Our crews clear silt from settling ponds, intake basins and storage tanks that can't be drained. We need a remotely driven, tracked dredging robot with an auger. It loosens the silt under water and sends it ashore through a hose. Crews build and repair their own field equipment, so wearing parts must come out with hand tools at the water's edge.

A lorry crane lowers it on slings. The water is opaque and gritty, with stones in it, and nobody can go in to free a stuck machine. If signal or power is lost, everything must stop, and the robot must stay put on a slope. The driver needs to see ahead on both sides, and behind. Any oil that could escape must be biodegradable.

Our workshop is a welding and machine shop. It can't make permanent moulds, and the edges of large folded pieces are dressed by hand.

| Need | Target or limit |
|---|---|
| Robots a year | 40 |
| Length x width x height | 1,900 x 800 x 800 mm |
| Mass on the hook, ready to work | 700 kg |
| Working depth | 15 m, IP68 |
| Discharge, measured with water | 60 m³/h at 2.6 bar |
| Largest stone reaching the pump | 30 mm |
| Auger torque | 330 N m |
| Sludge and filled hose carried at the auger | 50 kg |
| Strip worked in one pass | 450 mm |
| Depth worked below the tracks | 70 mm |
| Travel | 15 m/min |
| Downslope under water, loaded | 20° |
| Oil from shore | 16 MPa, 100 L/min; 22L supply and return, 10L drain |
| Electricity from shore | 48 V and one data pair |
| Discharge hose | 4 inch cam-lock coupler |

## Design

**What the brief asks of the machine**

1. **The pump gets most of the oil.** I give it 60 of the 100 L/min, the auger 18, each track 8 and the lift 3, which makes 97. All functions can then run at once. Each valve is pressure-compensated, so a pump that draws air can't race or starve the others.

2. **Four cases set the strength:** a jammed auger, a head stuck in the ground with full pressure on the lift, 1.5 bar of water at 15 m, and a burst pipe inside the valve box.

**Where the pump, the auger drive and the valves go**

3. **The pump rides on the lifting head.** Volute, column, flange and motor stand 80 + 176 + 30 + 178 = 464 mm tall. On the valve box, whose lid is 534 mm above the ground, they would reach 998 mm against a limit of 800. A wide suction hose would also have to flex across the lift pivot. On the head, a short rigid duct joins screen and pump. The price is weight at the front.

4. **A chain drives the auger from beside it.** A motor on the auger's axis outside the right plate would reach 313 + 158 = 471 mm from the middle. With 345 mm on the left, that makes 816 mm, over the limit. Inside the hood it would take 158 of the 606 mm between the plates. So the motor sits above, in a hollow of the right arm, and only a 56 mm chain case stands outside.

5. **The valve box is full of oil.** A dry box with a 0.475 m² lid would carry 0.15 MPa × 0.475 m² = 71 kN at 15 m, and would lack some 80 kg of oil at the rear, which balances the head. Filled with 90 litres of biodegradable oil, it feels only the 0.2 bar that a compensator adds. Warming by 30 K expands 94 litres by about 94 × 0.0007 × 30 = 2 litres, half of the compensator's 4. A relief valve protects the box if a pipe bursts.

**Getting silt in and stones out**

6. **Auger.** Two right-hand and two left-hand flights sweep toward the middle. They are 230 mm across on a 70 mm tube, with 228 mm pitch. At 60 rpm both halves sweep 2 × 0.0377 m² × 0.228 m × 3,600/h = 62 m³/h.

7. **Auger drive.** The 14 to 21 tooth reduction turns 330 N m into 220 at the motor. A 200 ml/rev motor needs 6.9 MPa for that before losses, and its reliefs open at 11. The chain pulls 330 / 0.0639 m = 5.2 kN and breaks at 57.8. Self-aligning 22207 bearings accept the errors of a welded hood.

8. **Screen.** It is 8 mm S355 with 58 hexagons of 24 mm. Below the auger's axis it is rolled about that axis, 10 mm clear of the flights, so the gap never narrows and wedges no stone. Five bars stand edge-on behind it.

9. **Pump.** A 190 mm semi-open impeller of hardened cast 42CrMo4 runs 1.25 mm above a replaceable 450 HB plate. At 2,300 rpm I estimate 27 m of head at 60 m³/h. The motor has 14.1 MPa left after valve and line losses: 25 ml × 14.1 / 2π = 56 N m, or about 52 after its own losses. Slurry of density 1.2 at 80 m³/h should take 44.

**Lifting, and driving on mud**

10. **Lift.** Two 40/25 cylinders retract to raise the head. At 12 MPa each pulls 766 mm² × 12 = 9.2 kN, and the shortest lever is 105 mm, so together they give 1,900 N m. Even with all of the head's estimated 160 kg at the auger, head and payload need 210 × 9.81 × 0.46 = 950 N m.

11. **Arms.** Each is a 20 mm core between 10 mm cheeks. Under the motor's hollow only 34 mm of depth remains. With the head stuck at 16 MPa, 12.3 kN acts 135 mm from that neck and bends the 40 x 34 section to about 215 MPa, if the roof takes no share. S355 yields at 355; S235 would leave almost nothing. When they push, the cylinders could reach 20 kN and 350 MPa, but the robot's front lifts long before that. A keel through the hood's roof provides the neck's 34 mm.

12. **Tracks.** Bought rubber belts 150 mm wide bear on 2 × 0.888 × 0.15 = 0.27 m². A robot of 565 kg presses on that with 21 kPa in air, and less in water. A 315 ml/rev wheel motor drives each 15-tooth sprocket directly. At 24 rpm that gives 15 × 0.048 × 24 = 17 m/min, and 430 N m gives 3.8 kN a side. Brake valves keep the motors from running away downhill.

13. **Wheels full of oil.** Idlers and rollers run on 6204 bearings behind metal face seals rated for 3 bar, twice the pressure at 15 m.

**How forty a year are made**

- Structural plates are laser cut. Box walls, hood, duct wall, cross members and track covers are also folded. The edges of these folded pieces, the arms and the uprights are dressed by hand.
- Hubs, rollers, axles, pins, stubs and the pump column are turned. Manifold, chain case and camera pedestal are milled from 6061.
- Volute and impeller are sand cast, which needs only patterns, so both have 1.5° of draft.
- The box's rim is ground flat after welding, because the lid's gasket seals on it.
- Bought: belts, motors, cylinders, valves, compensator, chain and wheels, bearings, seals, cameras and fittings.

**Hoses and cables**

- Bent steel tubes join manifold and bulkheads. The pump's hoses cross near the lift pivot, so their length suits the whole range.
- Travel motors move slightly under load, so their hoses turn through half a circle to elbows in the box floor.
- A converter makes 24 V for valve driver, video link and three cameras. Without current, springs return every spool.

**Order of assembly**

1. Weld frame, box, head and auger; ream the pin holes; paint.
2. Fit rollers, idlers, travel motors and sprockets; put on the belts and tension them.
3. Fit the unions to the box and bolt it on; fit manifold, electronics and tubes, then the valves.
4. Fit hatch, screen and left side plate, slide in the auger, close the right side, set the chain and fit its case.
5. Pin the head to the uprights, and put the prop's pins into their parking holes. Build the pump on the bench and bolt it over its wear plate.
6. Pin on the cylinders, connect the hoses, fit cameras, lid and track covers, then fill and bleed the box.

**Service at the water's edge**

- Six screws release pump and wear plate. Shims reset the impeller's gap.
- A 116 mm hand hole under the duct reaches the screen's back and the pump's eye. Oil alone mustn't hold the 160 kg head above that arm, so a 20 mm steel pin on each side props it. With the head fully raised and the shore oil shut off, the pin goes in from outside, through both uprights and a 26 mm hole in the arm's heel, 60 mm behind the pivot. Should the head sink, the pins catch it within about 3°. Its 160 × 9.81 × 0.46 = 720 N m press there with 12 kN, which would bend even one pin alone to only about 145 MPa. The oil stays off until both pins are back in their parking holes, since the cylinders could press them eight times as hard. A head that has sunk onto its pins jams them and could sink further once they are out, so the crane takes its weight in a sling before they are drawn.
- The chain is set from outside, with its case on.

**Check against the brief**

- Length: met, about 1,715 of 1,900 mm with the head fully raised. Width: met, 345 + 370 = 715 of 800 mm, and at most 800 with the track brakes. Height: met, 690 of 800 mm.
- Mass: met by estimate. The pieces add up to about 480 kg dry. With oil that is about 565 kg, under 700, which leaves 135 for the track brakes. Weigh the first robot.
- Depth: to be tested. Seals and cameras are rated beyond 15 m, but converter, video link and driver board must prove themselves in pressurised oil.
- Discharge: to be tested. 27 m is 2.65 bar, so there is hardly any margin.
- Stones: met, 24 mm cells, 28 across their corners, for a limit of 30.
- Auger torque: met, 330 N m takes 6.9 MPa before losses, and the reliefs open at 11.
- Payload: met, 950 of the lift's 1,900 N m.
- Strip: met, the flights span 513 mm, over 450.
- Depth below the tracks: met. At 10° down the flights reach 393 sin 10° + 240 cos 10° + 115 − 338 = 82 mm, over 70.
- Travel: met, 17 m/min, over 15.
- Slope: to be tested; I estimate 27° in clean water and 23° in dense sludge.
- Shore oil, electricity and hose coupler: met by the fittings, and by valves that take 97 of the 100 L/min. Try the first outlet in a bought coupler.
- Stopping: to be tested. If only the signal is lost, the driver board's program must cut the coils' current itself; the model doesn't show that program, so make sure that it does this, and try it.
- Staying put: missed, since only valves hold the tracks and orbital motors leak inside, so the robot creeps downhill. Each travel motor needs a brake that a spring applies and oil releases. Only 38 mm lie between the two motors, so the tracks must move apart, by at most 800 / 2 − 345 = 55 mm a side; whether a brake fits into that has to be checked.
- Driver's view: missed in opaque water. Three cameras look ahead on both sides and behind, but show little there. Question to the buyer: is that enough, or should we add sonar, which takes room and a share of the data pair?
- Slings: to be tested; the uprights and both tail lugs have eyes for them.
- Freeing a stuck machine: to be tested. Auger and tracks reverse, and the tail lugs' lower eyes take a recovery rope, whose pull has to be worked out.
- Forty a year: no piece needs a permanent mould, but whether the workshop has the hours isn't shown; they must be added up.
- Wearing parts out with hand tools: met for wear plate, impeller, screen, chain and belts. The flights are welded on, so a worn auger comes out whole, as do rollers and idlers. The lift's bushes are pressed in; try a screw puller on them.
- Biodegradable oil: met in the valve box, wheels, auger housings, chain case and pump seal, which we fill with it. The shore station must run on such oil too, and the lift's bushes need such grease.

**What I accept, and what stays open**

- The hood is 626 mm wide and the belts span 650, or up to 760 with the track brakes, so passes must overlap. The chain case ploughs uncut silt on the right.
- The idlers have no recoil spring. A stone in the belt loads the fork directly. Before release that load must be worked out, and a spring added if fork or axle can't bear it.
- The screen comes out only after the auger.
- Hoses at the auger motor pass within a few millimetres of their neighbours and could chafe, so they need sleeves, which the model lacks. A motor with ports nearer its flange won't fit.
- The driver has no reading of the head's angle, and can't see it in opaque water. An angle sensor at the lift pivot is still to be added.

I haven't yet put the track brakes into the model below, and I won't release it without them. It also waits for the buyer's answer about sonar, since the driver's view is a need that the cameras miss.

design.py (build123d, millimetres) builds the pieces and their assembly, and ends with product, the parts list, where each made piece names the folder of its shop programs. Part 1 of 4:

FILE: design.py
"""Tracked hydraulic dredging robot: hooded auger, slurry pump on a lifting head, sealed valve box."""

from itertools import pairwise
from math import acos, asin, atan2, cos, degrees, dist, hypot, pi, radians, sin, tan

from build123d import *

# The robot faces -x, and its left side is at -y. Turned sections are lists of (radius, z) or (radius, z, chamfer).

SIDES = (-1, 1)
PITCH = {3: 0.5, 4: 0.7, 5: 0.8, 6: 1, 8: 1.25, 10: 1.5, 12: 1.75, 16: 2}
FINE = 1.5  # pitch of unions, plugs and glands
CLEAR = {4: 4.5, 5: 5.5, 6: 6.6, 8: 9, 10: 11, 12: 13.5, 16: 17.5}
END_THREAD = 20  # depth of the M10 in the ends of shafts and posts
SLIP = 0.04  # taken off a shaft that slides into its bore
TIGHT = 0.012  # interference of a bearing's ring that turns against its load
SEAT_72 = (72 - TIGHT / 2) / 2  # radius of a J7 seat: the standing ring is tapped in, and settles along it
EDGE_BREAK = 0.4  # on cut edges that a hand meets
THIN_GASKET, THIN_SET = 1.5, 1.25  # sheet rubber, free and squeezed
LOCK_T = 2.5  # DIN 25201 wedge-lock washer
PLUG_D, PLUG_PITCH, PLUG_L, PLUG_SUNK, PLUG_THREAD = 8, 1, 8, 0.4, 11  # DIN 906 M8 x 1 oil plug
FACE_GAP, SEAL_SQUEEZE = 1.5, 0.1  # between the two housings of a metal face seal; its rubber ring into the bore
RING_BORE, RING_CORD, RING_GROOVE, RING_SET = 74, 4, 5.2, 3.3  # O-ring between flat faces, and its groove
UP, DOWN = (Align.CENTER, Align.CENTER, Align.MIN), (Align.CENTER, Align.CENTER, Align.MAX)


def polar(r, angle, centre=(0, 0)):
    return (centre[0] + r * cos(radians(angle)), centre[1] + r * sin(radians(angle)))


def heading(a, b):
    return degrees(atan2(b[1] - a[1], b[0] - a[0]))


def ring(diameter, count, start=0, centre=(0, 0)):
    return [polar(diameter / 2, start + 360 * k / count, centre) for k in range(count)]


def grid(xs, ys):
    return [(x, y) for x in xs for y in ys]


# ---- Tracks: rubber track 150 x 48 x 52
TRACK_Y, TRACK_W, TRACK_PITCH, TRACK_LINKS, TEETH = 250, 150, 48, 52, 15
WHEEL_R, BELT_T, LUG_H, HORN_H = 104, 22, 18, 15
WHEEL_X, WHEEL_Z = (TRACK_LINKS - TEETH) * TRACK_PITCH / 4, WHEEL_R + BELT_T + LUG_H
ROLLER_R, ROLLER_XS = 45, (-220, 0, 220)
ROLLER_Z = BELT_T + LUG_H + ROLLER_R
FRAME_GAP, FRAME_R, INNER_T, OUTER_T, TOP_T = 120, 85, 10, 6, 8
INNER_Y, OUTER_Y = TRACK_Y - FRAME_GAP / 2 - INNER_T, TRACK_Y + FRAME_GAP / 2
FRAME_END, FRAME_NOSE, TOP_Z, TOP_HALF, TAIL_R = 305, 50, 214.5, 290, 55
# Windows as (from x, to x, corner radius); a spanner swings on the tensioner's nut and screw through the square one
FRAME_WINDOWS, WINDOW_ZS = [(-392, -312, 25), (-263, -203, 3), (-145, -25, 25), (25, 135, 25), (160, 260, 25)], (112, 196)
AXLE_SLOT, SLOT_MOUTH = 20.5, 5  # each axle drops into open slots, and the frame stands on its ends
SLIDE_XS, SLIDE_W, SLIDE_H, SLIDE_SINK, SLIDE_SLEEVE = (-240, 0, 240), 25, 25, 13.3, 11
SLIDE_SLEEVE_L = 12
TAKE_UP, FORK_TIP, FORK_BACK, FORK_T, FORK_H, BLOCK_X, BLOCK_T = 20, 14, 127, 12, 60, -280, 15
DIMPLE_D, DIMPLE, TENSION_L = 17, 3, 80  # the tension screw's tip stands in the fork's back
WHEEL_T, WHEEL_PILOT, TOOTH_H = 20, 64, 17
WHEEL_BOLTS, WHEEL_WINDOWS = ring(86, 4, 45), ring(152, 6)
# Wheel motor of the 315 ml class: its pilot lies behind the flange, and the brake valve is bolted to its port face
TRAVEL_PILOT, TRAVEL_BOLTS, TRAVEL_SHAFT, TRAVEL_L, TRAVEL_FLANGE, TRAVEL_PAD = 125, ring(160, 4, 45), 32, 171, 14, 50
BRAKE, BRAKE_Y, BRAKE_PORT, BRAKE_SCREWS, BRAKE_NIPPLE = (76, 70, 36), 57.5, 22.5, (-14, 14), 20
HUB_START, HUB_END = -26, 22
COVER_Y, COVER_T, COVER_X, COVER_R, COVER_FOLD, COVER_ANGLE = 345, 4, 435, 92, 71, 30
CHEVRON_XS, CHEVRON = (428, 372), [(0, 0), (-70, 46), (-75, 46), (-24, 0), (-75, -46), (-70, -46)]
POSTS, POST_D, POST_L = grid((-285, 285), (92, 197)), 20, COVER_Y - COVER_T - INNER_Y - INNER_T
CROSS_XS, CROSS_T, CROSS_FLANGE, CROSS_BOTTOM, CROSS_BOLT = (-170, 310), 8, 70, 120, (46, 130)
CROSS_HOLES = [(-115, 200, 60), (0, 215, 40), (115, 200, 60)]  # y, z, diameter; the compensator's port looks through the middle one
COMPENSATOR_D, COMPENSATOR_L, COMPENSATOR_BOLTS = 160, 280, ring(100, 4, 45, CROSS_HOLES[1][:2])

# Rollers and idlers are full of oil. From the middle outward: shoulder, 6204, spacer ring inside a metal face seal, sleeve
SEAT, WHEEL_SEAL, WHEEL_SEAL_BORE, ROLLER_END, WAIST, WAIST_D, AXLE_THREAD, HUB_FLANGE = 20.5, (38, 51, 20), 54, 52, 28, 56, 24, 12
SEAT_END = SEAT + 14
WHEEL_END, SLEEVE_FLOOR = SEAT_END + (WHEEL_SEAL[2] - FACE_GAP) / 2, SEAT_END + WHEEL_SEAL[2]
SLEEVE_R, SLEEVE_END, AXLE_END = 31, FRAME_GAP / 2 - 0.2, FRAME_GAP / 2 + 5  # the wheel slides in between the painted plates, and its screws draw them up
HUB_BACK, HUB_PLUG_Z = -WHEEL_T / 2 - HUB_FLANGE, (WHEEL_T / 2 + SEAT) / 2
SEAT_R, AXLE_R, OIL_R = (47 - TIGHT) / 2, (20 - TIGHT) / 2, 20.5
HALF_BORE = [(WHEEL_SEAL_BORE / 2, WHEEL_END, 1), (WHEEL_SEAL_BORE / 2, SEAT_END), (SEAT_R, SEAT_END, 0.5), (SEAT_R, SEAT), (OIL_R, SEAT)]
BORE_6204 = HALF_BORE + [(r, -z, *rest) for r, z, *rest in HALF_BORE[::-1]]
HALF_TREAD = [(WAIST_D / 2, WAIST), (ROLLER_R, WAIST), (ROLLER_R, ROLLER_END, 2), (SLEEVE_R + 1, ROLLER_END, 1), (SLEEVE_R + 1, WHEEL_END)]
ROLLER = [*[(r, -z, *rest) for r, z, *rest in HALF_TREAD[::-1]], *HALF_TREAD, *BORE_6204]
IDLER_HUB = [(31, -WHEEL_END, 1), (31, HUB_BACK), (54, HUB_BACK, 1), (54, -WHEEL_T / 2), (WHEEL_PILOT / 2 - SLIP / 2, -WHEEL_T / 2),
             (WHEEL_PILOT / 2 - SLIP / 2, WHEEL_END, 1), *BORE_6204]
AXLE = [(0, -AXLE_END), (AXLE_R, -AXLE_END, 1), (AXLE_R, -SEAT), (13, -SEAT), (13, SEAT), (AXLE_R, SEAT), (AXLE_R, AXLE_END, 1), (0, AXLE_END)]
SLEEVE = [(WHEEL_SEAL_BORE / 2, WHEEL_END + FACE_GAP, 1), (SLEEVE_R, WHEEL_END + FACE_GAP, 0.5), (SLEEVE_R, SLEEVE_END, 2), (10 + SLIP / 2, SLEEVE_END, 0.3),
          (10 + SLIP / 2, SLEEVE_FLOOR, 0.3), (WHEEL_SEAL_BORE / 2, SLEEVE_FLOOR)]
HUB = [(TRAVEL_SHAFT / 2, HUB_START, 1), (28, HUB_START, 1), (28, HUB_BACK), (54, HUB_BACK, 1), (54, -WHEEL_T / 2), (WHEEL_PILOT / 2 - SLIP / 2, -WHEEL_T / 2),
       (WHEEL_PILOT / 2 - SLIP / 2, HUB_END, 1), (TRAVEL_SHAFT / 2, HUB_END, 1)]
CAP_D, CAP_T = 42, 4

# ---- Box. It holds 90 litres of biodegradable hydraulic oil, and the compensator keeps that 0.2 bar above the water.
# So the box doesn't float: submerged, the centre of weight lies 230 behind the idlers, and with the rated load it stands on a slope of 27 degrees.
# The fill isn't drawn, and the mass is given dry
BOX_FRONT, BOX_REAR, BOX_Y, BOX_Z, BOX_H, BEVEL, BOX_R = -218, 572, 313, 310, 213, 50, 20
WALL_T, FLOOR_T, RIM_T, RIM_W, LID_T, LID_R, LID_INSET = 5, 6, 19.5, 34, 8, 80, 5
WALL_H = BOX_H - 2  # the rim stands proud of its weld, and is ground flat afterwards
GASKET_T, GASKET_SET = 4, 3.1
LID_Z, FLOOR_Z = BOX_Z + BOX_H + GASKET_SET, BOX_Z + FLOOR_T
LID_EDGE, BOX_MID = 23, (BOX_FRONT + BOX_REAR) / 2
LID_SCREWS = (grid([BOX_MID + 162 * k for k in (-1.5, -0.5, 0.5, 1.5)], (LID_EDGE - BOX_Y, BOX_Y - LID_EDGE))
              + grid((BOX_FRONT + LID_EDGE, BOX_REAR - LID_EDGE), (-145, 0, 145)) + grid((BOX_FRONT + 43, BOX_REAR - 43), (43 - BOX_Y, BOX_Y - 43)))
FLOOR_RIB_XS, FLOOR_RIB_T, LID_RIB_XS, LID_RIB_T, BOX_RIB_H, LID_RIB_HALF = (-85, 155, 383), 8, (-60, 245), 6, 45, 270
BOSS_H, BOSS_THREAD, NUT_H, NUT_THREAD, RIM_THREAD, LID_SINK = 20, 13, 30, 19, 12, 18
BOSS = [(0, 0), (12, 0), (12, BOSS_H, 1), (0, BOSS_H)]
FLOOR_NUT = [(0, 0), (15, 0), (15, NUT_H, 2), (0, NUT_H)]
DECK_Z = FLOOR_Z + BOSS_H
BOX_BOLTS = [(x + CROSS_BOLT[0], s * CROSS_BOLT[1]) for x in CROSS_XS for s in SIDES]
# Bulkhead unions and glands, as (y, z, thread)
FRONT_PORTS = {"pump A": (80, 375, 22), "pump B": (-20, 385, 22), "auger A": (135, 420, 16), "auger B": (135, 375, 16),
               "lower": (-30, 482, 16), "raise": (-90, 340, 16), "drain": (105, 456, 16)}
TEES = ("lower", "raise", "drain")
REAR_PORTS = {"supply": (-100, 465, 30), "return": (100, 465, 30), "drain": (30, 470, 16)}
FRONT_GLANDS, REAR_GLAND = [(-150, 470), (165, 485)], (-30, 470)
RELIEF = (205, 465, 30)  # it passes the whole supply at 0.6 bar, should a tube burst
# The travel motors give under the tracks' pull, so their hoses turn through half a circle, up and outward, to elbows in the floor
HOSE_SPLAY, FERRULE_L = 70, 30
TRAVEL_PORTS = [(475, s * (BRAKE_Y + HOSE_SPLAY) + k * BRAKE_PORT) for s, k in grid(SIDES, SIDES)]
COMPENSATOR_PORT, FLOOR_DRAIN = (410, 0), (530, 0)
# With the lid shut and its front right corner raised, oil is pumped in at the self-sealing coupling until it runs clear from the bleed hole.
# The plug goes in, and the oil then drives the compensator back until the relief valve weeps. Two of its 4 litres are let off again,
# which leaves room for 30 K either way
FILL, FILL_L, BLEED = (-205, 350, 16), 44, (-157, 252)
# Two lugs on the rear wall: the upper eyes take the hoisting slings, the lower ones the tether's stocking and a recovery rope
TAIL_Y, TAIL_T, TAIL_EYES, TAIL_EYE_D, TAIL_LUG_R = 150, 12, grid([BOX_REAR + 35], (345, 486)), 26, 28

# ---- Manifold and electronics
MANIFOLD_X, MANIFOLD = 60, (90, 380, 100)
STATIONS = {"left": -150, "lift": -75, "pump": 0, "auger": 75, "right": 150}
# Valve faces as seen from above, about their middles. The pump's valve is NG10 (ISO 4401-05, half a turn round), the others NG6 (ISO 4401-03)
NG6 = {"P": (0, -10.4), "T": (0, 10.4), "A": (-8.8, 0), "B": (8.7, 0), "way": 7, "cross": 8, "union": 16, "screw": 5,
       "bolts": [(-21.5, -15.5), (19, -16.25), (19, 16.25), (-21.5, 15.5)]}
NG10 = {"P": (0, -16.7), "T": (23.8, 9.5), "A": (10.3, -1.6), "B": (-10.3, -1.6), "way": 11, "cross": 12, "union": 22, "screw": 6, "bolts": grid((-27, 27), (-23, 23))}
FACES = {name: NG10 if name == "pump" else NG6 for name in STATIONS}
HIGH, LOW, GALLERY_DEPTH, PORT_LEAN, VALVE_THREAD = 17, 59, 81, 11, 12
# Ports are ISO 9974-1: the studs seal on the block's milled sides and ends, and each thread is two pitches deeper than its stud is long
STUD_L = {16: 12, 22: 14, 26: 16}
PORT_THREAD = {d: length + 2 * FINE for d, length in STUD_L.items()}
GALLERY_X = GALLERY_DEPTH * tan(radians(PORT_LEAN))
MANIFOLD_BOLTS = grid((-36, 36), (-112.5, 112.5))
# (station, depth below the valves): (face that it opens to, x and y of the valve port that feeds it)
WORK_PORTS = {(name, depth): (way, x, y + v) for name, y in STATIONS.items() for way in [1 if name in ("left", "right") else -1]
              for depth, (x, v) in zip((HIGH, LOW), sorted((FACES[name]["A"], FACES[name]["B"]), reverse=way > 0))}
# Supply and return galleries, each drilled from both ends, as (x, end, diameter, length, thread)
GALLERY_ENDS = [(s * GALLERY_X, end * s, d, length, thread) for end, d, length, thread in ((1, 18, 210, 26), (-1, 14.5, 172, 16)) for s in SIDES]
TRAY_X, TRAY, TRAY_BOLTS = 245, (150, 440, 5), grid((-60, 60), (-205, 205))
BOARD_Y, BOARD, BOARD_HOLES, STANDOFF_H, STANDOFF_D = -110, (110, 170, 2), [*grid((-50, 50), (-80, 80)), (-14, 0), (50, 10)], 10, 4.2
OUTPUTS, SUPPLY, BUS, SENSE = [(-47, 14 * (k - 4.5)) for k in range(10)], (47, 58), (47, -20), (47, -58)  # terminals on the board
CONVERTER_Y, LINK_Y, UNIT_EAR, PROBE_AT = 60, 150, 46, (60, 0)
COILS = [(name, s) for name in STATIONS for s in SIDES if name != "pump" or s > 0]

# ---- Uprights and lamps
PIVOT, ANCHOR, LIFT_Y, PIN_D = (-497, 338), (-437, 478), 228, 20
UPRIGHT_T, UPRIGHT_GAP, BOSS_R, SHELF_Z, STEP_X, EYE, EYE_D = 10, 48, 28, 472, -297, (-256, 486), 34
WINDOW = [(-395, 398, 3), (-350, 344, 5), (-297, 346, 3), (-335, 398, 30), (-310, 437, 3), (-365, 435, 45)]
LAMP_X, LAMP_Z, LAMP_D, BEZEL_D, LAMP_BACK, LAMP_FRONT, BEZEL_T, LAMP_FLAT = -340, 572, 68, 100, 20, 98, 16, 35
SHELF, BRACKET_T, BRACKET_FOOT, BRACKET_W, BRACKET_SCREWS = (72, 78, 6), 4, 34, 26, (-20, 20)
BRACKET_SCREW_Y, BRACKET_H = 15, LAMP_Z - SHELF_Z - SHELF[2]
CAMERA_X, CAMERA_H, PEDESTAL, PEDESTAL_BOLT, CAMERA_GLAND_X = 518, 96, (34, 90, 108), 28, 468
CRADLE_Z, PEDESTAL_THREAD, BONDED_T, PEDESTAL_FOOT, PEDESTAL_KNEE = CAMERA_H - 10, 16, 1, 78, 40

# ---- Head, drawn about the lift pivot with the pump upright; it stands raised by TILT
TILT, LIFT_RANGE = 14, (-11, 24)
HOOD_Y, HOOD_T, SIDE_T, SIDE_SINK, RIB_T, RIB_W = 303, 5, 10, 22.5, 15, 25
AUGER, HOOD_R, HOOD_CENTRE, HOOD_END, HOOD_BEND, ROOF_SLOPE = (-393, -240), 175, (-393, -196), 86, 20, 12.5
HOOD_FRONT, HOOD_BACK, HOOD_BOTTOM, ROOF_CORNER = -518, HOOD_CENTRE[0] + HOOD_R, HOOD_CENTRE[1] - HOOD_R, -141
# Below the auger's axis the screen is rolled about it, so that the gap to the flights never narrows and wedges no stone
SCREEN_R, SCREEN_T, SCREEN_TOP, SCREEN_END, CELL, CELL_WEB = 125, 8, -148, 51, 28, 4
SCREEN_X, SCREEN_ZS, SCREEN_FOOT = AUGER[0] + SCREEN_R + SCREEN_T, (-182, -222), -236
SCREEN_SCREWS = grid((-HOOD_Y + RIB_T / 2, HOOD_Y - RIB_T / 2), SCREEN_ZS)
# Every cell looks straight into the suction mouth, and beside the mouth the screen is blind. The duct narrows to the pump's eye,
# but is nowhere tighter than a cell; a hand hole in its floor reaches both the screen's back and the eye
CELL_ROWS, CELL_COLUMNS = 5, 12
MOUTH_W, MOUTH_TOP, MOUTH_END = CELL_COLUMNS * CELL, -175, 45
DUCT_T, DUCT_KNEE, DUCT_TAPER, DUCT_R, DUCT_FLOOR_T, DUCT_SLOPE, DUCT_LAND = 5, -194, 30, 57, 6, 17, 6
HAND_HOLE, HATCH_X, HATCH_D, HATCH_T, HATCH_BOLTS = 116, 125, 160, 5, ring(140, 6, 30)
# The bars stand edge-on to the flow, and carry stones and a clogged screen; the outer two close the mouth's sides
SCREEN_BAR_T, SCREEN_BAR_END = 6, 40
SCREEN_BAR_YS = [-(MOUTH_W + SCREEN_BAR_T) / 2, -3 * CELL, 0, 3 * CELL, (MOUTH_W + SCREEN_BAR_T) / 2]
AUGER_MOTOR, ROD_PIN, MOTOR_HOLLOW, LUG_R, HEEL_R, CHEEK_T, CORE_T = (-300, -48), (-357, 23), (-301, -43, -58), 25, 26, 10, 20
ARM_TIP, ARM_ROOT, TIP_T, TIP_BLEND = -514, -174, 3, 20
CORE_WINDOWS = [[(-200, -135, 8), (-95, -55, 5), (-100, -42, 5), (-205, -90, 8)], [(-468, -67, 4), (-392, -76, 10), (-392, 1, 6)]]
KEEL_ENDS, KEEL_KNEE, KEEL_GAP = (-420, -255), (-290, -125, 20), 0.25
ARM_HOLLOW = (9, -199, -160)
# The head's prop: when it is fully raised, a pin on each side goes through both uprights and the arm's heel. While the robot works, the pins are parked
HEEL, HEEL_BORE, PROP_PARK = (55, 24), 26, (-385, 338)
PROP = polar(hypot(*HEEL), heading((0, 0), HEEL) - TILT + LIFT_RANGE[0], PIVOT)
BUSH_D, BUSH_FLANGE, BUSH_PRESS = 25, 3, 0.07
BUSH_BORE, BUSH_R = PIN_D + BUSH_PRESS, (BUSH_D + BUSH_PRESS) / 2  # the bore closes as the bush is pressed in
BUSH = [(BUSH_BORE / 2, -CHEEK_T, 0.5), (BUSH_R, -CHEEK_T, 0.5), (BUSH_R, 0), (17, 0), (17, BUSH_FLANGE, 0.5), (BUSH_BORE / 2, BUSH_FLANGE, 0.5)]
ARM_W, UPRIGHT_W, PIN_AF, PIN_HEAD, PIN_THREAD = CORE_T + 2 * CHEEK_T, UPRIGHT_GAP + 2 * UPRIGHT_T, 27, 9, 26
PIN_FLOAT, PIN_RELIEF = 0.5, 4
PIN_CROWN = [(16, PIN_HEAD - 3), (13, PIN_HEAD), (0, PIN_HEAD)]
BORE, ROD_D, BARREL_D, BARREL_END, BARREL_SEAM, ROD_L, PISTON_T = 40, 25, 50, 340, 76, 230, 25


def roof(u, below=0):
    """Height of the roof's outside at u, or of a line that far under it."""
    return ROOF_CORNER + (HOOD_BACK - u) * tan(radians(ROOF_SLOPE)) - below / cos(radians(ROOF_SLOPE))


def under_roof(u, below):
    """The point that lies so far below the roof's outside at u, square to it."""
    return polar(below, -90 - ROOF_SLOPE, (u, roof(u)))


RIB_BOLTS = [(u, roof(u, 19)) for u in (-460, -364, -268)] + [polar(HOOD_R - 18, a, HOOD_CENTRE) for a in (4, -16, -46, -76)]
# On the right the chain's oil bath lies over two of these, so they are left out, and one stands behind the bath
CORNER_BOLT = (-247, -156)
RIGHT_BOLTS = [RIB_BOLTS[0], CORNER_BOLT, *RIB_BOLTS[3:]]
BEND_CENTRE = (HOOD_BACK - HOOD_BEND, roof(HOOD_BACK - HOOD_BEND, HOOD_BEND))

# ---- Auger and its chain drive
FLIGHT_R, FLIGHT_PITCH, FLIGHT_T, FLIGHT_TURN, FLIGHT_START, FLIGHT_PHASES = 115, 228, 6, 190, 16, (-15, 45)
FLIGHT_GAP = 0.3  # degrees between two segments, at the root of their weld
TUBE_D, TUBE_WALL, TUBE_HALF = 70, 5, 243
# The auger runs in oil on two self-aligning 22207, which follow the welded hood and tube. From the side plate inward:
# O-ring round a support washer, bearing, wall, metal face seal, sleeve. The washers are picked to leave 1 of end float
AUGER_BEARING, AUGER_SEAL, AUGER_SEAL_BORE, BEARING_IN, WASHER_T, END_FLOAT, HOUSING_WALL = (35, 72, 23), (45, 58, 21), 61, 3, 2.5, 0.5, 2
# The housings' screw holes are blind. On the left, where they are wet, the O-ring lies inside them; on the right, where they are in the bath, outside
HOUSING_RING, FLANGE_RING, HOUSING_GROOVE, HOUSING_THREAD = (72, 2), (104, 2), (2.6, 1.55), 13
HOUSING_R, HOUSING_NOSE, HOUSING_FLANGE, HOUSING_BOLTS, STUB_PLUG, STUB_COLLAR, COLLAR_R = 58, 39.5, 21, ring(90, 4), 25, 6, TUBE_D / 2 - 0.5
LEDGE, HOUSING_PLUG_Z = BEARING_IN + AUGER_BEARING[2] + END_FLOAT, BEARING_IN + AUGER_BEARING[2] / 2
SEAL_IN = LEDGE + HOUSING_WALL
HOUSING_H = SEAL_IN + (AUGER_SEAL[2] - FACE_GAP) / 2
HOUSING = [(36 + HOUSING_GROOVE[0], 0), (HOUSING_R, 0, 0.5), (HOUSING_R, HOUSING_FLANGE, 1), (HOUSING_NOSE, HOUSING_FLANGE), (HOUSING_NOSE, HOUSING_H, 1),
           (AUGER_SEAL_BORE / 2, HOUSING_H, 1), (AUGER_SEAL_BORE / 2, SEAL_IN), (27, SEAL_IN), (27, LEDGE), (SEAT_72, LEDGE), (SEAT_72, HOUSING_GROOVE[1], 0.3),
           (36 + HOUSING_GROOVE[0], HOUSING_GROOVE[1])]
STUB_SEAT, STUB_END, STUB_R, STUB_JOURNAL = HOOD_Y - BEARING_IN - AUGER_BEARING[2] - TUBE_HALF, HOOD_Y - BEARING_IN - TUBE_HALF, 21, (AUGER_BEARING[0] + TIGHT) / 2
STUB = [(0, -STUB_PLUG), (TUBE_D / 2 - TUBE_WALL - 0.3, -STUB_PLUG, 2), (TUBE_D / 2 - TUBE_WALL - 0.3, 0), (COLLAR_R, 0), (COLLAR_R, STUB_COLLAR, 1), (STUB_R, STUB_COLLAR),
        (STUB_R, STUB_SEAT, 0.5), (STUB_JOURNAL, STUB_SEAT)]
CUP_FLOOR = HOOD_Y - SEAL_IN - AUGER_SEAL[2] - TUBE_HALF - STUB_COLLAR
CUP_H = CUP_FLOOR + (AUGER_SEAL[2] - FACE_GAP) / 2
AUGER_SLEEVE = [(STUB_R + SLIP / 2, 0, 0.3), (COLLAR_R, 0, 0.5), (COLLAR_R, CUP_H, 0.5), (AUGER_SEAL_BORE / 2, CUP_H, 1), (AUGER_SEAL_BORE / 2, CUP_FLOOR), (STUB_R + SLIP / 2, CUP_FLOOR, 0.3)]
# ISO 606 12B-2 breaks at 57.8 kN: 11 times the rated pull and 8.8 times a stall's, with 29 MPa in its joints
CHAIN_PITCH, CHAIN_ROLLER, CHAIN_ROWS, CHAIN_W, CHAIN_PLATE, TOOTH_W = 19.05, 12.07, 19.46, 42.2, 16.1, 10.8
CHAIN_LINKS, SMALL_TEETH, LARGE_TEETH, CHAIN_Y, SPROCKET_T = 40, 14, 21, 336.5, CHAIN_ROWS + TOOTH_W
SPROCKET_END, STUB_AF = CHAIN_Y + SPROCKET_T / 2, 30  # the large wheel sits on a hexagon, with 97 MPa on its flanks at a stall
HEX_PLAY = 0.2  # taken off the stub's flats, so that any bought wheel slides on; the end screw clamps it against the shoulder
STUB_TIP, STUB_FLATS = SPROCKET_END - TUBE_HALF - 1, SPROCKET_END - SPROCKET_T - TUBE_HALF
IDLE_STUB = [*STUB, (STUB_JOURNAL, STUB_END, 1), (0, STUB_END)]
DRIVE_STUB = [*STUB, (STUB_JOURNAL, STUB_END), (17.4, STUB_END + 1), (17.4, STUB_TIP, 2), (0, STUB_TIP)]
CHAIN_SPAN, CHAIN_ANGLE = dist(AUGER, AUGER_MOTOR), degrees(atan2(AUGER_MOTOR[1] - AUGER[1], AUGER_MOTOR[0] - AUGER[0]))
SAE_A_PILOT, SAE_A_HOLES, MOTOR_L, MOTOR_PORT_ANGLE, AUGER_DRAIN_ANGLE, MOTOR_PORTS = 82.55, 106.4, 158, 55, 5, (114, 146)  # SAE A two-bolt flange
SAE_A_L, SPLINE, PILOT_RING, PILOT_GROOVE, SPACER_BORE = 6.35, (21.4, 25.3, 6.2), (82, 2.5), (3.4, 1.9), 48  # 1 inch SAE 6B spline: root, tip, width
# Motor and spacer are levered along slots in the side plate to set the chain. The spacer's four screws lie outside the oil bath,
# and a straight key reaches them from the right, through wells in the case's wall, with the case on or off
MOTOR_SPACER_T, MOTOR_EAR_T, CHAIN_TAKE_UP, SPACER_LUG_R, WELL_D = 15, 17, 6, 14, 22
SPACER_BOLTS = [(8, 76), (-36, 80), (-36, -80), (8, -76)]
SPACER_SLOTS = [(CHAIN_SPAN + x + CHAIN_TAKE_UP / 2, y) for x, y in SPACER_BOLTS]
# The case is drawn from the auger's axis, with x toward the motor
CASE = [(297, -86, 12), (297, 86, 12), (-25, 124, 12), (-98, 45, 12), (-98, -45, 12), (-25, -124, 12)]
CASE_ROOM, CASE_H, CASE_FLOOR, CASE_SINK, CASE_PLUG_X = [(0, 0, 77), (CHAIN_SPAN + CHAIN_TAKE_UP, 0, 56)], 56, 5, 20, 90
CASE_NUTS, CASE_TAPS = [(x, s * y) for x, y in ((283, 72), (-5, 106), (-84, 34)) for s in SIDES], grid([105], (-92, 92))  # two lie over the hood's rib, and have no nut
CASE_BOLTS = CASE_NUTS + CASE_TAPS
KEY_W, KEY_H, KEY_L, KEY_DEPTH, KEY_PROUD = 8, 7, 25, 4, 3.3  # DIN 6885 A 8 x 7
TRAVEL_KEY, KEY_PLAY = 10, 0.07  # hubs that slide onto a motor's own key have DIN 6885's keyway D10, 0.04 to 0.1 over

# ---- Pump, drawn about its axis with x toward the outlet
PUMP_U, PUMP_TURN, PLATE_Z, PLATE_T, EYE_BORE = -8, 202, -136, 10, 100
VOLUTE_H, VOLUTE_WALL, VOLUTE_ROOF, VOLUTE_PILOT, DRAFT, EAR_H = 80, 9, 15, 90, 1.5, 18
EAR_SINK, WEAR_T = 2.5, 8
VOLUTE_Z = PLATE_Z + PLATE_T + WEAR_T + THIN_SET
PUMP_Z = VOLUTE_Z + VOLUTE_H
OUTLET, OUTLET_BORE = (165, 0), 86
SPIRAL = [(*OUTLET, 70), (114, 78, -16), (0, 0, 121), (-6, -8, 128), (8, -12, 135)]  # what passes the screen passes the tongue too
VOLUTE_EARS = [polar(SPIRAL[k][2] + VOLUTE_WALL + 12, a, SPIRAL[k][:2]) for k, a in ((0, 100), (2, 100), (3, 160), (4, 210), (4, 280), (0, -70))]
EAR_SHAPES = [[(x, y, 14), (*polar(16, heading((x, y), (x * (x > 140), 0)), (x, y)), 17)] for x, y in VOLUTE_EARS]
COLUMN_BOLTS, OUTLET_BOLTS, FLANGE_BOLTS, MOTOR_BOLTS = ring(150, 6, 30), ring(136, 6, 30), ring(102, 4, 22.5), ring(125, 4, 45)
COLUMN_H, FOOT_T, FLANGE_T, FLANGE_W, MOTOR_PILOT, SEAL_D = 176, 14, 30, 120, 100, 56  # ISO 3019-2 100 B4 flange
COLUMN_THREAD, OUTLET_THREAD, FLANGE_R, FLANGE_BORE, FLANGE_SINK, SPIGOT_D, SPIGOT_H = 16, 10, 8, 67, 18, 72 - 2 * SLIP, 4
PILOT_L, PILOT_DEPTH = 9, 9.7  # the standard's spigot is 9 to 9.5 long
# A double-row 3306 takes the impeller's thrust and side load for over 15,000 h; a 6306 steadies the shaft's top
LOWER_BEARING, LOWER_W, UPPER_BEARING, UPPER_W, JOURNAL_R, SLIDING_R = 28, 30.2, 85, 19, 15 + TIGHT / 2, 15 - SLIP / 2
SLEEVE_FOOT, SHIM_T, HUB_L = -16, 1, 36  # shims under the seal's sleeve bring worn vanes back to the wear plate
IMPELLER_TOP = SLEEVE_FOOT - SHIM_T
COLUMN_FOOT, SEAL_BOLTS, SEAL_THREAD = -12, ring(72, 3), 9
COLUMN_R, NECK_R, CHAMBER_R, CHAMBER = 65, 59, 44, (3, 20)
COLUMN_PLUGS = [(COLUMN_R, 120, 19), (COLUMN_R, 300, 19), (NECK_R, 180 - PUMP_TURN, 160)]
COLUMN_PLUG_DEPTH = 25
COLUMN = [(SEAL_D / 2, COLUMN_FOOT, 1), (VOLUTE_PILOT / 2 - SLIP, COLUMN_FOOT, 1), (VOLUTE_PILOT / 2 - SLIP, 0), (85, 0, 1), (85, FOOT_T, 1), (COLUMN_R, FOOT_T), (COLUMN_R, 66),
          (NECK_R, 80), (NECK_R, COLUMN_H, 1), (SEAT_72, COLUMN_H, 0.5), (SEAT_72, LOWER_BEARING), (SEAL_D / 2, LOWER_BEARING)]
# Jaw coupling, size 28: its 160 N m are 1.5 times the 52 of the drive with factors of 1.5 for slurry and 1.4 for heat
COUPLING_Z, COUPLING_D, COUPLING_L, SPIDER_T, SPIDER_GAP, SPIDER_BORE = UPPER_BEARING + UPPER_W + 2, 65, 35, 15, 2.5, 30
SHAFT_TOP, SHAFT_FOOT, SHAFT_R = COUPLING_Z + COUPLING_L, IMPELLER_TOP - HUB_L + 1, 12.5 - SLIP / 2
PUMP_SHAFT = [(0, SHAFT_FOOT), (SHAFT_R, SHAFT_FOOT, 1), (SHAFT_R, SLEEVE_FOOT + 1), (SLIDING_R, SLEEVE_FOOT + 1, 1), (SLIDING_R, LOWER_BEARING),
              (JOURNAL_R, LOWER_BEARING + 1), (JOURNAL_R, LOWER_BEARING + LOWER_W), (18.5, LOWER_BEARING + LOWER_W), (18.5, UPPER_BEARING), (JOURNAL_R, UPPER_BEARING),
              (JOURNAL_R, COUPLING_Z, 1), (SHAFT_R, COUPLING_Z), (SHAFT_R, SHAFT_TOP, 1), (0, SHAFT_TOP)]
SHAFT_KEYS = (IMPELLER_TOP - HUB_L / 2, COUPLING_Z + COUPLING_L / 2)
SPACER_H = COLUMN_H - SPIGOT_H - UPPER_BEARING - UPPER_W - 0.4  # the bearings keep 0.4 of end float
SPACER = [(FLANGE_BORE / 2, 0, 0.3), (35.9, 0, 0.5), (35.9, SPACER_H, 0.5), (FLANGE_BORE / 2, SPACER_H, 0.3)]
# At 2,300 rpm and a hydraulic efficiency of 0.75 it gives 27 m at 60 m3/h, 26 at 80 and 25 at 100; 80 m3/h of slurry of density 1.2 take 44 N m.
# Its throats are 32 wide
IMPELLER_R, DISC_TOP, DISC_T, VANE_H, VANES, VANE_T = 95, -4, 9, 50, 4, 11
VANE_ENDS = ((40, 22), (IMPELLER_R - 1, 25))  # radius, and the vane's angle to the tangent there
BACK_VANES, BACK_VANE_T, BACK_VANE_SPAN = 6, 8, (30, 90)  # they take most of the thrust, and keep grit from the seal
CLAMP_W, CLAMP_T, CLAMP_SINK, CLAMP_BORE, COLLAR_D, COLLAR_T = 140, 20, 7, 120.5, 124, 5
# 4 inch cam-lock adapter (A-A-59326), and its round groove for the cams: radius, diameter at the root, and its middle from the sealing face
ADAPTER_D, ADAPTER_BORE, ADAPTER_H, CAM_R, CAM_ROOT, CAM_FROM_FACE = 119.5, 102, 84, 11.1, 109.4, 22.7
SOCKET = [(OUTLET_BORE / 2, 0, 1), (COLLAR_D / 2 - 0.1, 0, 0.5), (COLLAR_D / 2 - 0.1, COLLAR_T, 0.5), (ADAPTER_D / 2, COLLAR_T), (ADAPTER_D / 2, ADAPTER_H, 1.5),
          (ADAPTER_BORE / 2, ADAPTER_H, 1), (ADAPTER_BORE / 2, 30), (OUTLET_BORE / 2, 10)]
PUMP_MOTOR_H, PORT_Z, PORT_HALF, ELBOW_OUT, ELBOW_R, ELBOW_DOWN, DRAIN_Z = 178, 158, 54, 42, 30, 55, 118


# ======== Outlines and sections

def face_of(steps):
    """A face through (start, middle of an arc or None, end) steps, with straight lines between them."""
    edges = []
    for (a, mid, b), (c, _, _) in pairwise([*steps, steps[0]]):
        if mid:
            edges.append(Edge.make_three_point_arc(a, mid, b))
        if dist(b, c) > 1e-4:
            edges.append(Edge.make_line(b, c))
    face = Face(Wire(edges))
    return face if face.normal_at().Z > 0 else -face


def turn_at(a, b, c):
    return (heading(b, c) - heading(a, b) + 180) % 360 - 180


def rounded(points):
    """A polygon of (x, y) or (x, y, corner radius)."""
    steps = []
    for a, b, c in zip([points[-1], *points], points, [*points[1:], points[0]]):
        r, turn, way = (b[2] if len(b) > 2 else 0), turn_at(a, b, c), heading(a, b)
        start, hand = polar(-r * tan(radians(abs(turn) / 2)), way, b), 90 if turn > 0 else -90
        centre = polar(r, way + hand, start)
        steps.append((start, polar(r, way - hand + turn / 2, centre) if r else None, polar(r, way - hand + turn, centre)))
    return face_of(steps)


def tangents(circles):
    """Headings of the straight runs of a band that goes anticlockwise round circles (x, y, r); r < 0 is a hollow."""
    return [heading(a, b) - degrees(asin((b[2] - a[2]) / dist(a[:2], b[:2]))) for a, b in pairwise([*circles, circles[0]])]


def wrapped(circles, grow=0):
    circles = [(x, y, r + grow) for x, y, r in circles]
    ways, steps = tangents(circles), []
    for (x, y, r), come, go in zip(circles, [ways[-1], *ways], ways):
        sweep = (go - come) % 360 if r > 0 else -((come - go) % 360)
        steps.append((polar(r, come - 90, (x, y)), polar(r, come - 90 + sweep / 2, (x, y)) if r else None, polar(r, go - 90, (x, y))))
    return face_of(steps)


def inset(points, t, closed=False):
    """The line that lies t to the left of (x, y, radius) points, which turn left."""
    out = []
    for k, b in enumerate(points):
        a, c = points[k - 1], points[(k + 1) % len(points)]
        if closed or 0 < k < len(points) - 1:
            turn = turn_at(a, b, c)
            out.append((*polar(t / cos(radians(turn / 2)), heading(a, b) + 90 + turn / 2, b), b[2] - t))
        else:
            out.append(polar(t, (heading(a, b) if k else heading(b, c)) + 90, b))
    return out


def folded(points, t):
    """Section of a sheet whose outside runs through points, with the outer radius at each bend."""
    return rounded([*points, *inset(points, t)[::-1]])


def chamfered(points):
    out = []
    for a, b, c in zip([points[-1], *points], points, [*points[1:], points[0]]):
        out += [polar(b[2], heading(b, p), b) for p in (a, c)] if len(b) > 2 else [b]
    return out


def half_section(points):
    return Plane.XZ * rounded(chamfered(points))


def bar(start, end, d):
    return Solid.make_cylinder(d / 2, dist(start, end), Plane(start, z_dir=Vector(end) - Vector(start)))


def drill_depth(thread, depth, pitch=None):
    return depth + 2 * (pitch or PITCH[thread])


def tapped(thread, depth, pitch=None):
    """A blind tapped hole, down from z = 0."""
    core, bottom = (thread - (pitch or PITCH[thread])) / 2, drill_depth(thread, depth, pitch)
    return Solid.revolve(half_section([(0, 0), (0, -bottom - core * tan(radians(31))), (core, -bottom), (core, -depth), (thread / 2, -depth), (thread / 2, 0)]), 360, Axis.Z)


def drilled(d, depth):
    return Solid.revolve(half_section([(0, 1), (0, -depth - d / 2 * tan(radians(31))), (d / 2, -depth), (d / 2, 1)]), 360, Axis.Z)


def facing(at, normal):
    return Location(Plane(at, z_dir=normal))


def radial(r, angle, z):
    """A spot on a cylinder about z, facing out."""
    return facing((*polar(r, angle), z), (*polar(1, angle), 0))


def plug_hole(depth):
    """An oil plug's thread, and its tapping hole on to depth."""
    return [bar((0, 0, 1), (0, 0, -min(depth, PLUG_THREAD)), PLUG_D), drilled(PLUG_D - PLUG_PITCH, depth)]


def keyseat(r, z, length=KEY_L):
    """Seat for an 8 x 7 key on the +x side of a shaft of radius r."""
    slot = wrapped([(0, way * (length - KEY_W) / 2, KEY_W / 2) for way in SIDES])
    return Solid.extrude(Plane.YZ.offset(r - KEY_DEPTH) * Pos(0, z) * slot, (KEY_H, 0, 0))


def keyed_bore(d, w=KEY_W):
    return Face(Wire.make_circle(d / 2)) + rounded([(0, -w / 2), (d / 2 + KEY_PROUD, -w / 2), (d / 2 + KEY_PROUD, w / 2), (0, w / 2)])


def cut_faces(sheet, t):
    return [face for face in sheet.faces() if any(abs(edge.length - t) < 0.01 for edge in face.edges())]


def cut_edges(faces, t):
    """Where cut faces of a sheet t thick meet its two sides."""
    return [edge for face in faces for edge in face.edges() if edge.length > 1.1 * t]


def turned(points):
    with BuildPart() as piece:
        revolve(half_section(points), Axis.Z)
    return piece.part


# ======== Undercarriage

def axle_slot(length):
    """From an axle at the origin out along -x, with a flared mouth."""
    half = AXLE_SLOT / 2
    side = [(-length - SLOT_MOUTH, half + 2 * SLOT_MOUTH), (SLOT_MOUTH - length, half), (half, half, half)]
    return rounded([(x, -y, *r) for x, y, *r in side] + side[::-1])


def track_plate_holes(post_d):
    """Outlines of what the inner and outer plates share: the slots for the axles, post holes and mud windows."""
    sag = AXLE_SLOT / 2 - 10
    cuts = [Pos(x, ROLLER_Z - sag) * Rot(0, 0, 90) * axle_slot(ROLLER_Z - WHEEL_Z + FRAME_R) for x in ROLLER_XS]
    cuts += [Pos(*p) * Face(Wire.make_circle(post_d / 2)) for p in POSTS]
    cuts += [Pos(TAKE_UP - WHEEL_X, WHEEL_Z - sag) * axle_slot(TAKE_UP + FRAME_NOSE)]
    low, high = WINDOW_ZS
    return cuts + [rounded([(a, low, r), (b, low, r), (b, high, r), (a, high, r)]) for a, b, r in FRAME_WINDOWS]


def make_inner_plate():
    low, high, half = WHEEL_Z - FRAME_R, WHEEL_Z + FRAME_R, WHEEL_X + FRAME_R
    with BuildPart() as piece:
        with BuildSketch():
            add(rounded([(-WHEEL_X - FRAME_NOSE, low, 70), (half, low, TAIL_R), (half, high, TAIL_R), (-WHEEL_X - FRAME_NOSE, high, 70)]))
            add(track_plate_holes(CLEAR[10]), mode=Mode.SUBTRACT)
            with Locations((WHEEL_X, WHEEL_Z)):
                Circle(TRAVEL_PILOT / 2 + 0.2, mode=Mode.SUBTRACT)
                with Locations(*TRAVEL_BOLTS):
                    Circle(6, mode=Mode.SUBTRACT)
        extrude(amount=INNER_T)
    return piece.part


def make_outer_plate():
    low, high, nose = WHEEL_Z - FRAME_R, WHEEL_Z + FRAME_R, -WHEEL_X - FRAME_NOSE
    with BuildPart() as piece:
        with BuildSketch():
            add(rounded([(nose, low, 70), (FRAME_END, low, 10), (FRAME_END, high, 10), (nose, high, 70)]))
            add(track_plate_holes(POST_D + 1), mode=Mode.SUBTRACT)
        extrude(amount=OUTER_T)
    return piece.part


def make_top_plate():
    with BuildPart() as piece:
        Box(2 * TOP_HALF, FRAME_GAP, TOP_T, align=UP)
        with Locations(*grid(SLIDE_XS, [0])):
            Hole(4)
    return piece.part


def make_tension_block():
    with BuildPart() as piece:
        Box(60, FRAME_GAP, BLOCK_T, align=UP)
        Hole(8)
    return piece.part


def make_slide():
    with BuildPart() as piece:
        with BuildSketch(Plane.XZ):
            add(rounded([(-TOP_HALF, 0), (TOP_HALF, 0), (TOP_HALF - SLIDE_H, SLIDE_H), (SLIDE_H - TOP_HALF, SLIDE_H)]))
        extrude(amount=SLIDE_W / 2, both=True)
        with Locations(*[(x, 0, SLIDE_H) for x in SLIDE_XS]):
            CounterBoreHole(SLIDE_SLEEVE / 2, 7.5, SLIDE_SINK)
    return piece.part


CROSS = [(0, CROSS_BOTTOM), (0, BOX_Z, 2.5 * CROSS_T), (CROSS_FLANGE, BOX_Z)][::-1]


def folded_cross_member():
    neck, shoulder = TRACK_Y - TRACK_W / 2 - 10, WHEEL_Z + FRAME_R - 6
    with BuildPart() as piece:
        extrude(folded(CROSS, CROSS_T), amount=INNER_Y, both=True)
        with Locations(*[(0, shoulder, s * (neck + 20)) for s in SIDES]):
            Box(200, 200, 40, align=(Align.CENTER, Align.MIN, Align.CENTER), mode=Mode.SUBTRACT)
        for y, z, d in CROSS_HOLES + [(*at, CLEAR[8]) for at in COMPENSATOR_BOLTS]:
            with Locations(facing((0, z, y), (-1, 0, 0))):
                Hole(d / 2, 2 * CROSS_T)
        with Locations(*[facing((CROSS_BOLT[0], BOX_Z, s * CROSS_BOLT[1]), (0, 1, 0)) for s in SIDES]):
            Hole(CLEAR[12] / 2, 2 * CROSS_T)
    return piece.part


def make_cross_member():  # its edges are broken, but for the welded ends and the screw holes
    with BuildPart() as piece:
        add(folded_cross_member())
        free = [face for face in cut_faces(piece, CROSS_T) if abs(face.center().Z) < INNER_Y - 10 and face.area > pi * CLEAR[16] * CROSS_T]
        chamfer(cut_edges(free, CROSS_T), EDGE_BREAK)
    return piece.part


FORK = [(FORK_TIP, 0.5 - SLEEVE_END), (FORK_BACK, 0.5 - SLEEVE_END, 2.5 * FORK_T), (FORK_BACK, SLEEVE_END - 0.5, 2.5 * FORK_T), (FORK_TIP, SLEEVE_END - 0.5)]


def make_fork():  # its tips bear on the idler's sleeves; twice the track's peak pull bends its back to 280 MPa
    with BuildPart() as piece:
        extrude(folded(FORK, FORK_T), amount=FORK_H / 2, both=True)
        add(bar((0, -FRAME_GAP, 0), (0, FRAME_GAP, 0), 2 * SLEEVE_R), mode=Mode.SUBTRACT)
        with Locations(facing((FORK_BACK, 0, 0), (1, 0, 0))):
            Hole(DIMPLE_D / 2, DIMPLE)
    return piece.part


def make_axle():
    with BuildPart() as piece:
        revolve(half_section(AXLE), Axis.Z)
        with Locations(*[facing((0, 0, s * AXLE_END), (0, 0, s)) for s in SIDES]):
            add(tapped(10, AXLE_THREAD), mode=Mode.SUBTRACT)
    return piece.part


ROLLER_PLUG, IDLER_PLUG = radial(WAIST_D / 2, 0, 0), radial(WHEEL_PILOT / 2, 0, HUB_PLUG_Z)


def make_roller():
    with BuildPart() as piece:
        revolve(half_section(ROLLER), Axis.Z)
        with Locations(ROLLER_PLUG):
            Hole(PLUG_D / 2, WAIST_D / 2)
    return piece.part


def make_seal_sleeve():
    return turned(SLEEVE)


def make_idler_hub():
    with BuildPart() as piece:
        revolve(half_section(IDLER_HUB), Axis.Z)
        with Locations(IDLER_PLUG):
            Hole(PLUG_D / 2, WHEEL_PILOT / 2)
        with Locations(*WHEEL_BOLTS):
            Hole(5)
    return piece.part


def make_sprocket_hub():
    with BuildPart() as piece:
        revolve(half_section(HUB), Axis.Z)
        extrude(keyed_bore(TRAVEL_SHAFT, TRAVEL_KEY + KEY_PLAY), amount=30, both=True, mode=Mode.SUBTRACT)
        with Locations(*WHEEL_BOLTS):
            Hole(5)
    return piece.part

def wheel_disc(teeth):
    with BuildPart() as piece:
        with BuildSketch() as outline:
            Circle(WHEEL_R)
            if teeth:
                with PolarLocations(0, teeth, -90):
                    add(rounded([(WHEEL_R - 4, -12), (WHEEL_R + TOOTH_H, -4.5, 3), (WHEEL_R + TOOTH_H, 4.5, 3), (WHEEL_R - 4, 12)]))
                fillet([v for v in outline.vertices() if abs(hypot(v.X, v.Y) - WHEEL_R) < 0.01 and abs(v.Y) > 0.01], 1)
            Circle(WHEEL_PILOT / 2, mode=Mode.SUBTRACT)
            with Locations(*WHEEL_WINDOWS):
                Circle(14, mode=Mode.SUBTRACT)
        extrude(amount=WHEEL_T)
        with Locations(*WHEEL_BOLTS):
            Hole(CLEAR[10] / 2)
    return piece.part


def make_sprocket():
    return wheel_disc(TEETH)


def make_idler_disc():
    return wheel_disc(0)


def make_end_cap():
    with BuildPart() as piece:
        Cylinder(CAP_D / 2, CAP_T, align=UP)
        Hole(CLEAR[10] / 2)
    return piece.part


COVER_LIP = COVER_R - COVER_FOLD + 1
COVER = [(0, -COVER_R), (0, COVER_FOLD, 2 * COVER_T), polar(COVER_LIP, 90 + COVER_ANGLE, (0, COVER_FOLD))]


def folded_cover():
    """Its face lies in x = 0, and it is long along z."""
    fold = COVER_FOLD - 2 * COVER_T * tan(radians(COVER_ANGLE / 2))
    reach = COVER_X + (COVER_R**2 - fold**2) ** 0.5
    lip = Plane((0, COVER_FOLD, 0), x_dir=(0, 0, 1), z_dir=(-cos(radians(COVER_ANGLE)), -sin(radians(COVER_ANGLE)), 0))
    with BuildPart() as piece:
        extrude(folded(COVER, COVER_T), amount=reach, both=True)
        with BuildSketch(Plane.ZY):
            SlotCenterToCenter(2 * COVER_X, 2 * COVER_R)
            with Locations((0, fold)):
                Rectangle(4 * COVER_X, COVER_R, align=(Align.CENTER, Align.MIN), mode=Mode.SUBTRACT)
            for s, x in grid(SIDES, CHEVRON_XS):
                add(rounded([(s * (x + u), v) for u, v in CHEVRON]), mode=Mode.SUBTRACT)
        face = extrude(amount=COVER_T, mode=Mode.PRIVATE)
        with Locations((0, fold, 0)):
            Box(20, 2 * COVER_R, 4 * COVER_X, align=(Align.CENTER, Align.MAX, Align.CENTER), mode=Mode.SUBTRACT)
        add(face)
        for s in SIDES:
            corner = wrapped([(s * reach, COVER_FOLD - fold + 1, 0), (s * (reach + 5), COVER_LIP + 1, 0), (s * (COVER_X + 15), COVER_LIP + 1, 0)])
            extrude(lip * corner, amount=2 * COVER_T, both=True, mode=Mode.SUBTRACT)
    return piece.part


def make_track_cover():
    with BuildPart() as piece:
        add(folded_cover())
        chamfer(cut_edges(cut_faces(piece, COVER_T), COVER_T), EDGE_BREAK)
    return piece.part


POST = [(0, 0), (POST_D / 2, 0, 1), (POST_D / 2, POST_L), (0, POST_L)]


def make_cover_post():
    with BuildPart() as piece:
        revolve(half_section(POST), Axis.Z)
        with Locations(facing((0, 0, 0), (0, 0, -1))):
            add(tapped(10, END_THREAD), mode=Mode.SUBTRACT)
    return piece.part


# ======== Box

BOX_PLAN = [(BOX_FRONT, BEVEL - BOX_Y, BOX_R), (BOX_FRONT + BEVEL, -BOX_Y, BOX_R), (BOX_REAR - BEVEL, -BOX_Y, BOX_R), (BOX_REAR, BEVEL - BOX_Y, BOX_R),
            (BOX_REAR, BOX_Y - BEVEL, BOX_R), (BOX_REAR - BEVEL, BOX_Y, BOX_R), (BOX_FRONT + BEVEL, BOX_Y, BOX_R), (BOX_FRONT, BOX_Y - BEVEL, BOX_R)]
WALLS = {-1: [(BOX_FRONT, 0), *BOX_PLAN[:4], (BOX_REAR, 0)], 1: [(BOX_REAR, 0), *BOX_PLAN[4:], (BOX_FRONT, 0)]}
GLANDS = [(BOX_FRONT, y, z) for y, z in FRONT_GLANDS] + [(BOX_REAR, *REAR_GLAND)]


def folded_wall(side):
    with BuildPart() as piece:
        extrude(folded(WALLS[side], WALL_T), amount=WALL_H)
        holes = [(x, y, z, d + 0.5) for x, ports in ((BOX_FRONT, FRONT_PORTS.values()), (BOX_REAR, [*REAR_PORTS.values(), RELIEF, FILL])) for y, z, d in ports]
        for x, y, z, d in holes + [(*at, 16) for at in GLANDS]:
            if y * side > 0:
                add(bar((x - 10, y, z - BOX_Z), (x + 10, y, z - BOX_Z), d), mode=Mode.SUBTRACT)
    return piece.part


def box_wall(side):
    with BuildPart() as piece:
        add(folded_wall(side))
        chamfer(cut_edges(piece.faces().filter_by(Plane.XY), WALL_T), EDGE_BREAK)
    return piece.part


def make_left_wall():
    return box_wall(-1)


def make_right_wall():
    return box_wall(1)


def make_floor():
    with BuildPart() as piece:
        extrude(rounded(inset(BOX_PLAN, WALL_T, True)), amount=FLOOR_T)
        with Locations(*BOX_BOLTS):
            Hole(CLEAR[12] / 2)
        with Locations(*TRAVEL_PORTS, COMPENSATOR_PORT):
            Hole(8.25)
        with Locations(FLOOR_DRAIN):
            Hole(8)
    return piece.part


def make_tail_lug():
    low, high = TAIL_EYES
    with BuildPart() as piece:
        extrude(wrapped([(BOX_REAR, BOX_Z, 0), (*low, TAIL_LUG_R), (BOX_REAR + 80, (low[1] + high[1]) / 2, -50), (*high, TAIL_LUG_R), (BOX_REAR, BOX_Z + WALL_H, 0)]), amount=TAIL_T)
        with Locations(*TAIL_EYES):
            Hole(TAIL_EYE_D / 2)
    return piece.part


def make_floor_rib():
    with BuildPart() as piece:
        with BuildSketch():
            Rectangle(2 * (BOX_Y - WALL_T), BOX_RIB_H, align=(Align.CENTER, Align.MIN))
            with Locations(*grid((-220, 220), [0])):  # leak water runs through to the probe
                Circle(8, mode=Mode.SUBTRACT)
        extrude(amount=FLOOR_RIB_T)
    return piece.part


def make_lid_rib():
    half = [(LID_RIB_HALF - 60, -BOX_RIB_H, 20), (LID_RIB_HALF, -25, 5), (LID_RIB_HALF, 0)]
    with BuildPart() as piece:
        with BuildSketch():
            add(rounded(half + [(-y, *rest) for y, *rest in half[::-1]]))
            with Locations(*grid((-BLEED[1], BLEED[1]), [0])):  # air runs through to the bleed hole
                Circle(8, mode=Mode.SUBTRACT)
        extrude(amount=LID_RIB_T)
    return piece.part


def box_outline(edge, r):
    front, rear, half = BOX_FRONT + edge, BOX_REAR - edge, BOX_Y - edge
    return rounded([(front, -half, r), (rear, -half, r), (rear, half, r), (front, half, r)])


def make_rim():
    with BuildPart() as piece:
        extrude(rounded(inset(BOX_PLAN, WALL_T, True)), amount=RIM_T)
        chamfer(piece.faces().sort_by(Axis.Z)[-1].edges(), EDGE_BREAK)
        extrude(box_outline(WALL_T + RIM_W, LID_R - 30), amount=RIM_T, mode=Mode.SUBTRACT)
        with Locations(*[(x, y, RIM_T) for x, y in LID_SCREWS]):
            add(tapped(8, RIM_THREAD), mode=Mode.SUBTRACT)
    return piece.part


def make_lid_gasket():
    with BuildPart() as piece:
        extrude(box_outline(LID_INSET - 2, LID_R + 2), amount=GASKET_T)
        extrude(box_outline(WALL_T + RIM_W, LID_R - 30), amount=GASKET_T, mode=Mode.SUBTRACT)
        with Locations(*LID_SCREWS):
            Hole(CLEAR[8] / 2)
    return piece.part


def make_lid():
    with BuildPart() as piece:
        extrude(box_outline(LID_INSET, LID_R), amount=LID_T)
        with Locations(*[(x, y, LID_T) for x, y in LID_SCREWS]):
            CounterSinkHole(CLEAR[8] / 2, LID_SINK / 2, counter_sink_angle=90)
        with Locations(*grid([CAMERA_X], (-PEDESTAL_BOLT, PEDESTAL_BOLT))):
            Hole(CLEAR[8] / 2)
        with Locations((CAMERA_GLAND_X, 0)):
            Hole(6)
        with Locations(BLEED):
            Hole(PLUG_D / 2)
    return piece.part


def make_boss():
    with BuildPart() as piece:
        revolve(half_section(BOSS), Axis.Z)
        with Locations((0, 0, BOSS_H)):
            add(tapped(8, BOSS_THREAD), mode=Mode.SUBTRACT)
    return piece.part


def make_floor_nut():
    with BuildPart() as piece:
        revolve(half_section(FLOOR_NUT), Axis.Z)
        with Locations(facing((0, 0, 0), (0, 0, -1))):
            add(tapped(12, NUT_THREAD), mode=Mode.SUBTRACT)
    return piece.part


def manifold_drillings():
    """Every oil way as (mouth, direction, diameter, depth, thread or None), in the order of drilling."""
    w, length, h = MANIFOLD
    ways = [((x, s * length / 2, h - GALLERY_DEPTH), (0, -s, 0), d, depth, thread) for x, s, d, depth, thread in GALLERY_ENDS]
    for (name, depth), (way, x, y) in WORK_PORTS.items():
        face = FACES[name]
        ways += [((way * w / 2, y, h - depth), (-way, 0, 0), face["cross"], w / 2 - way * x + 5, face["union"]), ((x, y, h), (0, 0, -1), face["way"], depth - 1, None)]
    for name, y in STATIONS.items():
        for port, s in zip("PT", SIDES):
            u, v = FACES[name][port]
            lean = radians(0 if u else s * PORT_LEAN)
            ways += [((u, y + v, h), (sin(lean), 0, -cos(lean)), FACES[name]["way"], GALLERY_DEPTH + (3 if u else -1), None)]
    return ways


def make_manifold():
    with BuildPart() as piece:
        Box(*MANIFOLD, align=UP)
        for mouth, way, d, depth, thread in manifold_drillings():
            with Locations(facing(mouth, -Vector(way))):
                add(drilled(d, depth), mode=Mode.SUBTRACT)
                if thread == d + FINE:  # the gallery is its tapping hole
                    Hole(thread / 2, PORT_THREAD[thread])
                elif thread:
                    add(tapped(thread, PORT_THREAD[thread], FINE), mode=Mode.SUBTRACT)
        for name, y in STATIONS.items():
            with Locations(*[(u, y + v, MANIFOLD[2]) for u, v in FACES[name]["bolts"]]):
                add(tapped(FACES[name]["screw"], VALVE_THREAD), mode=Mode.SUBTRACT)
        with Locations(*MANIFOLD_BOLTS):
            Hole(CLEAR[8] / 2)
    return piece.part


STANDOFFS = [(x, BOARD_Y + y) for x, y in BOARD_HOLES]
UNIT_SCREWS = grid((-UNIT_EAR, UNIT_EAR), (CONVERTER_Y, LINK_Y))


def make_tray():
    with BuildPart() as piece:
        with BuildSketch():
            RectangleRounded(*TRAY[:2], 8)
        extrude(amount=TRAY[2])
        for places, d in ((TRAY_BOLTS, CLEAR[8]), (STANDOFFS, STANDOFF_D), ([*UNIT_SCREWS, PROBE_AT], 4)):
            with Locations(*places):
                Hole(d / 2)
    return piece.part


def make_driver_board():
    with BuildPart() as piece:
        Box(*BOARD, align=UP)
        with Locations(*BOARD_HOLES):
            Hole(1.6)
    return piece.part
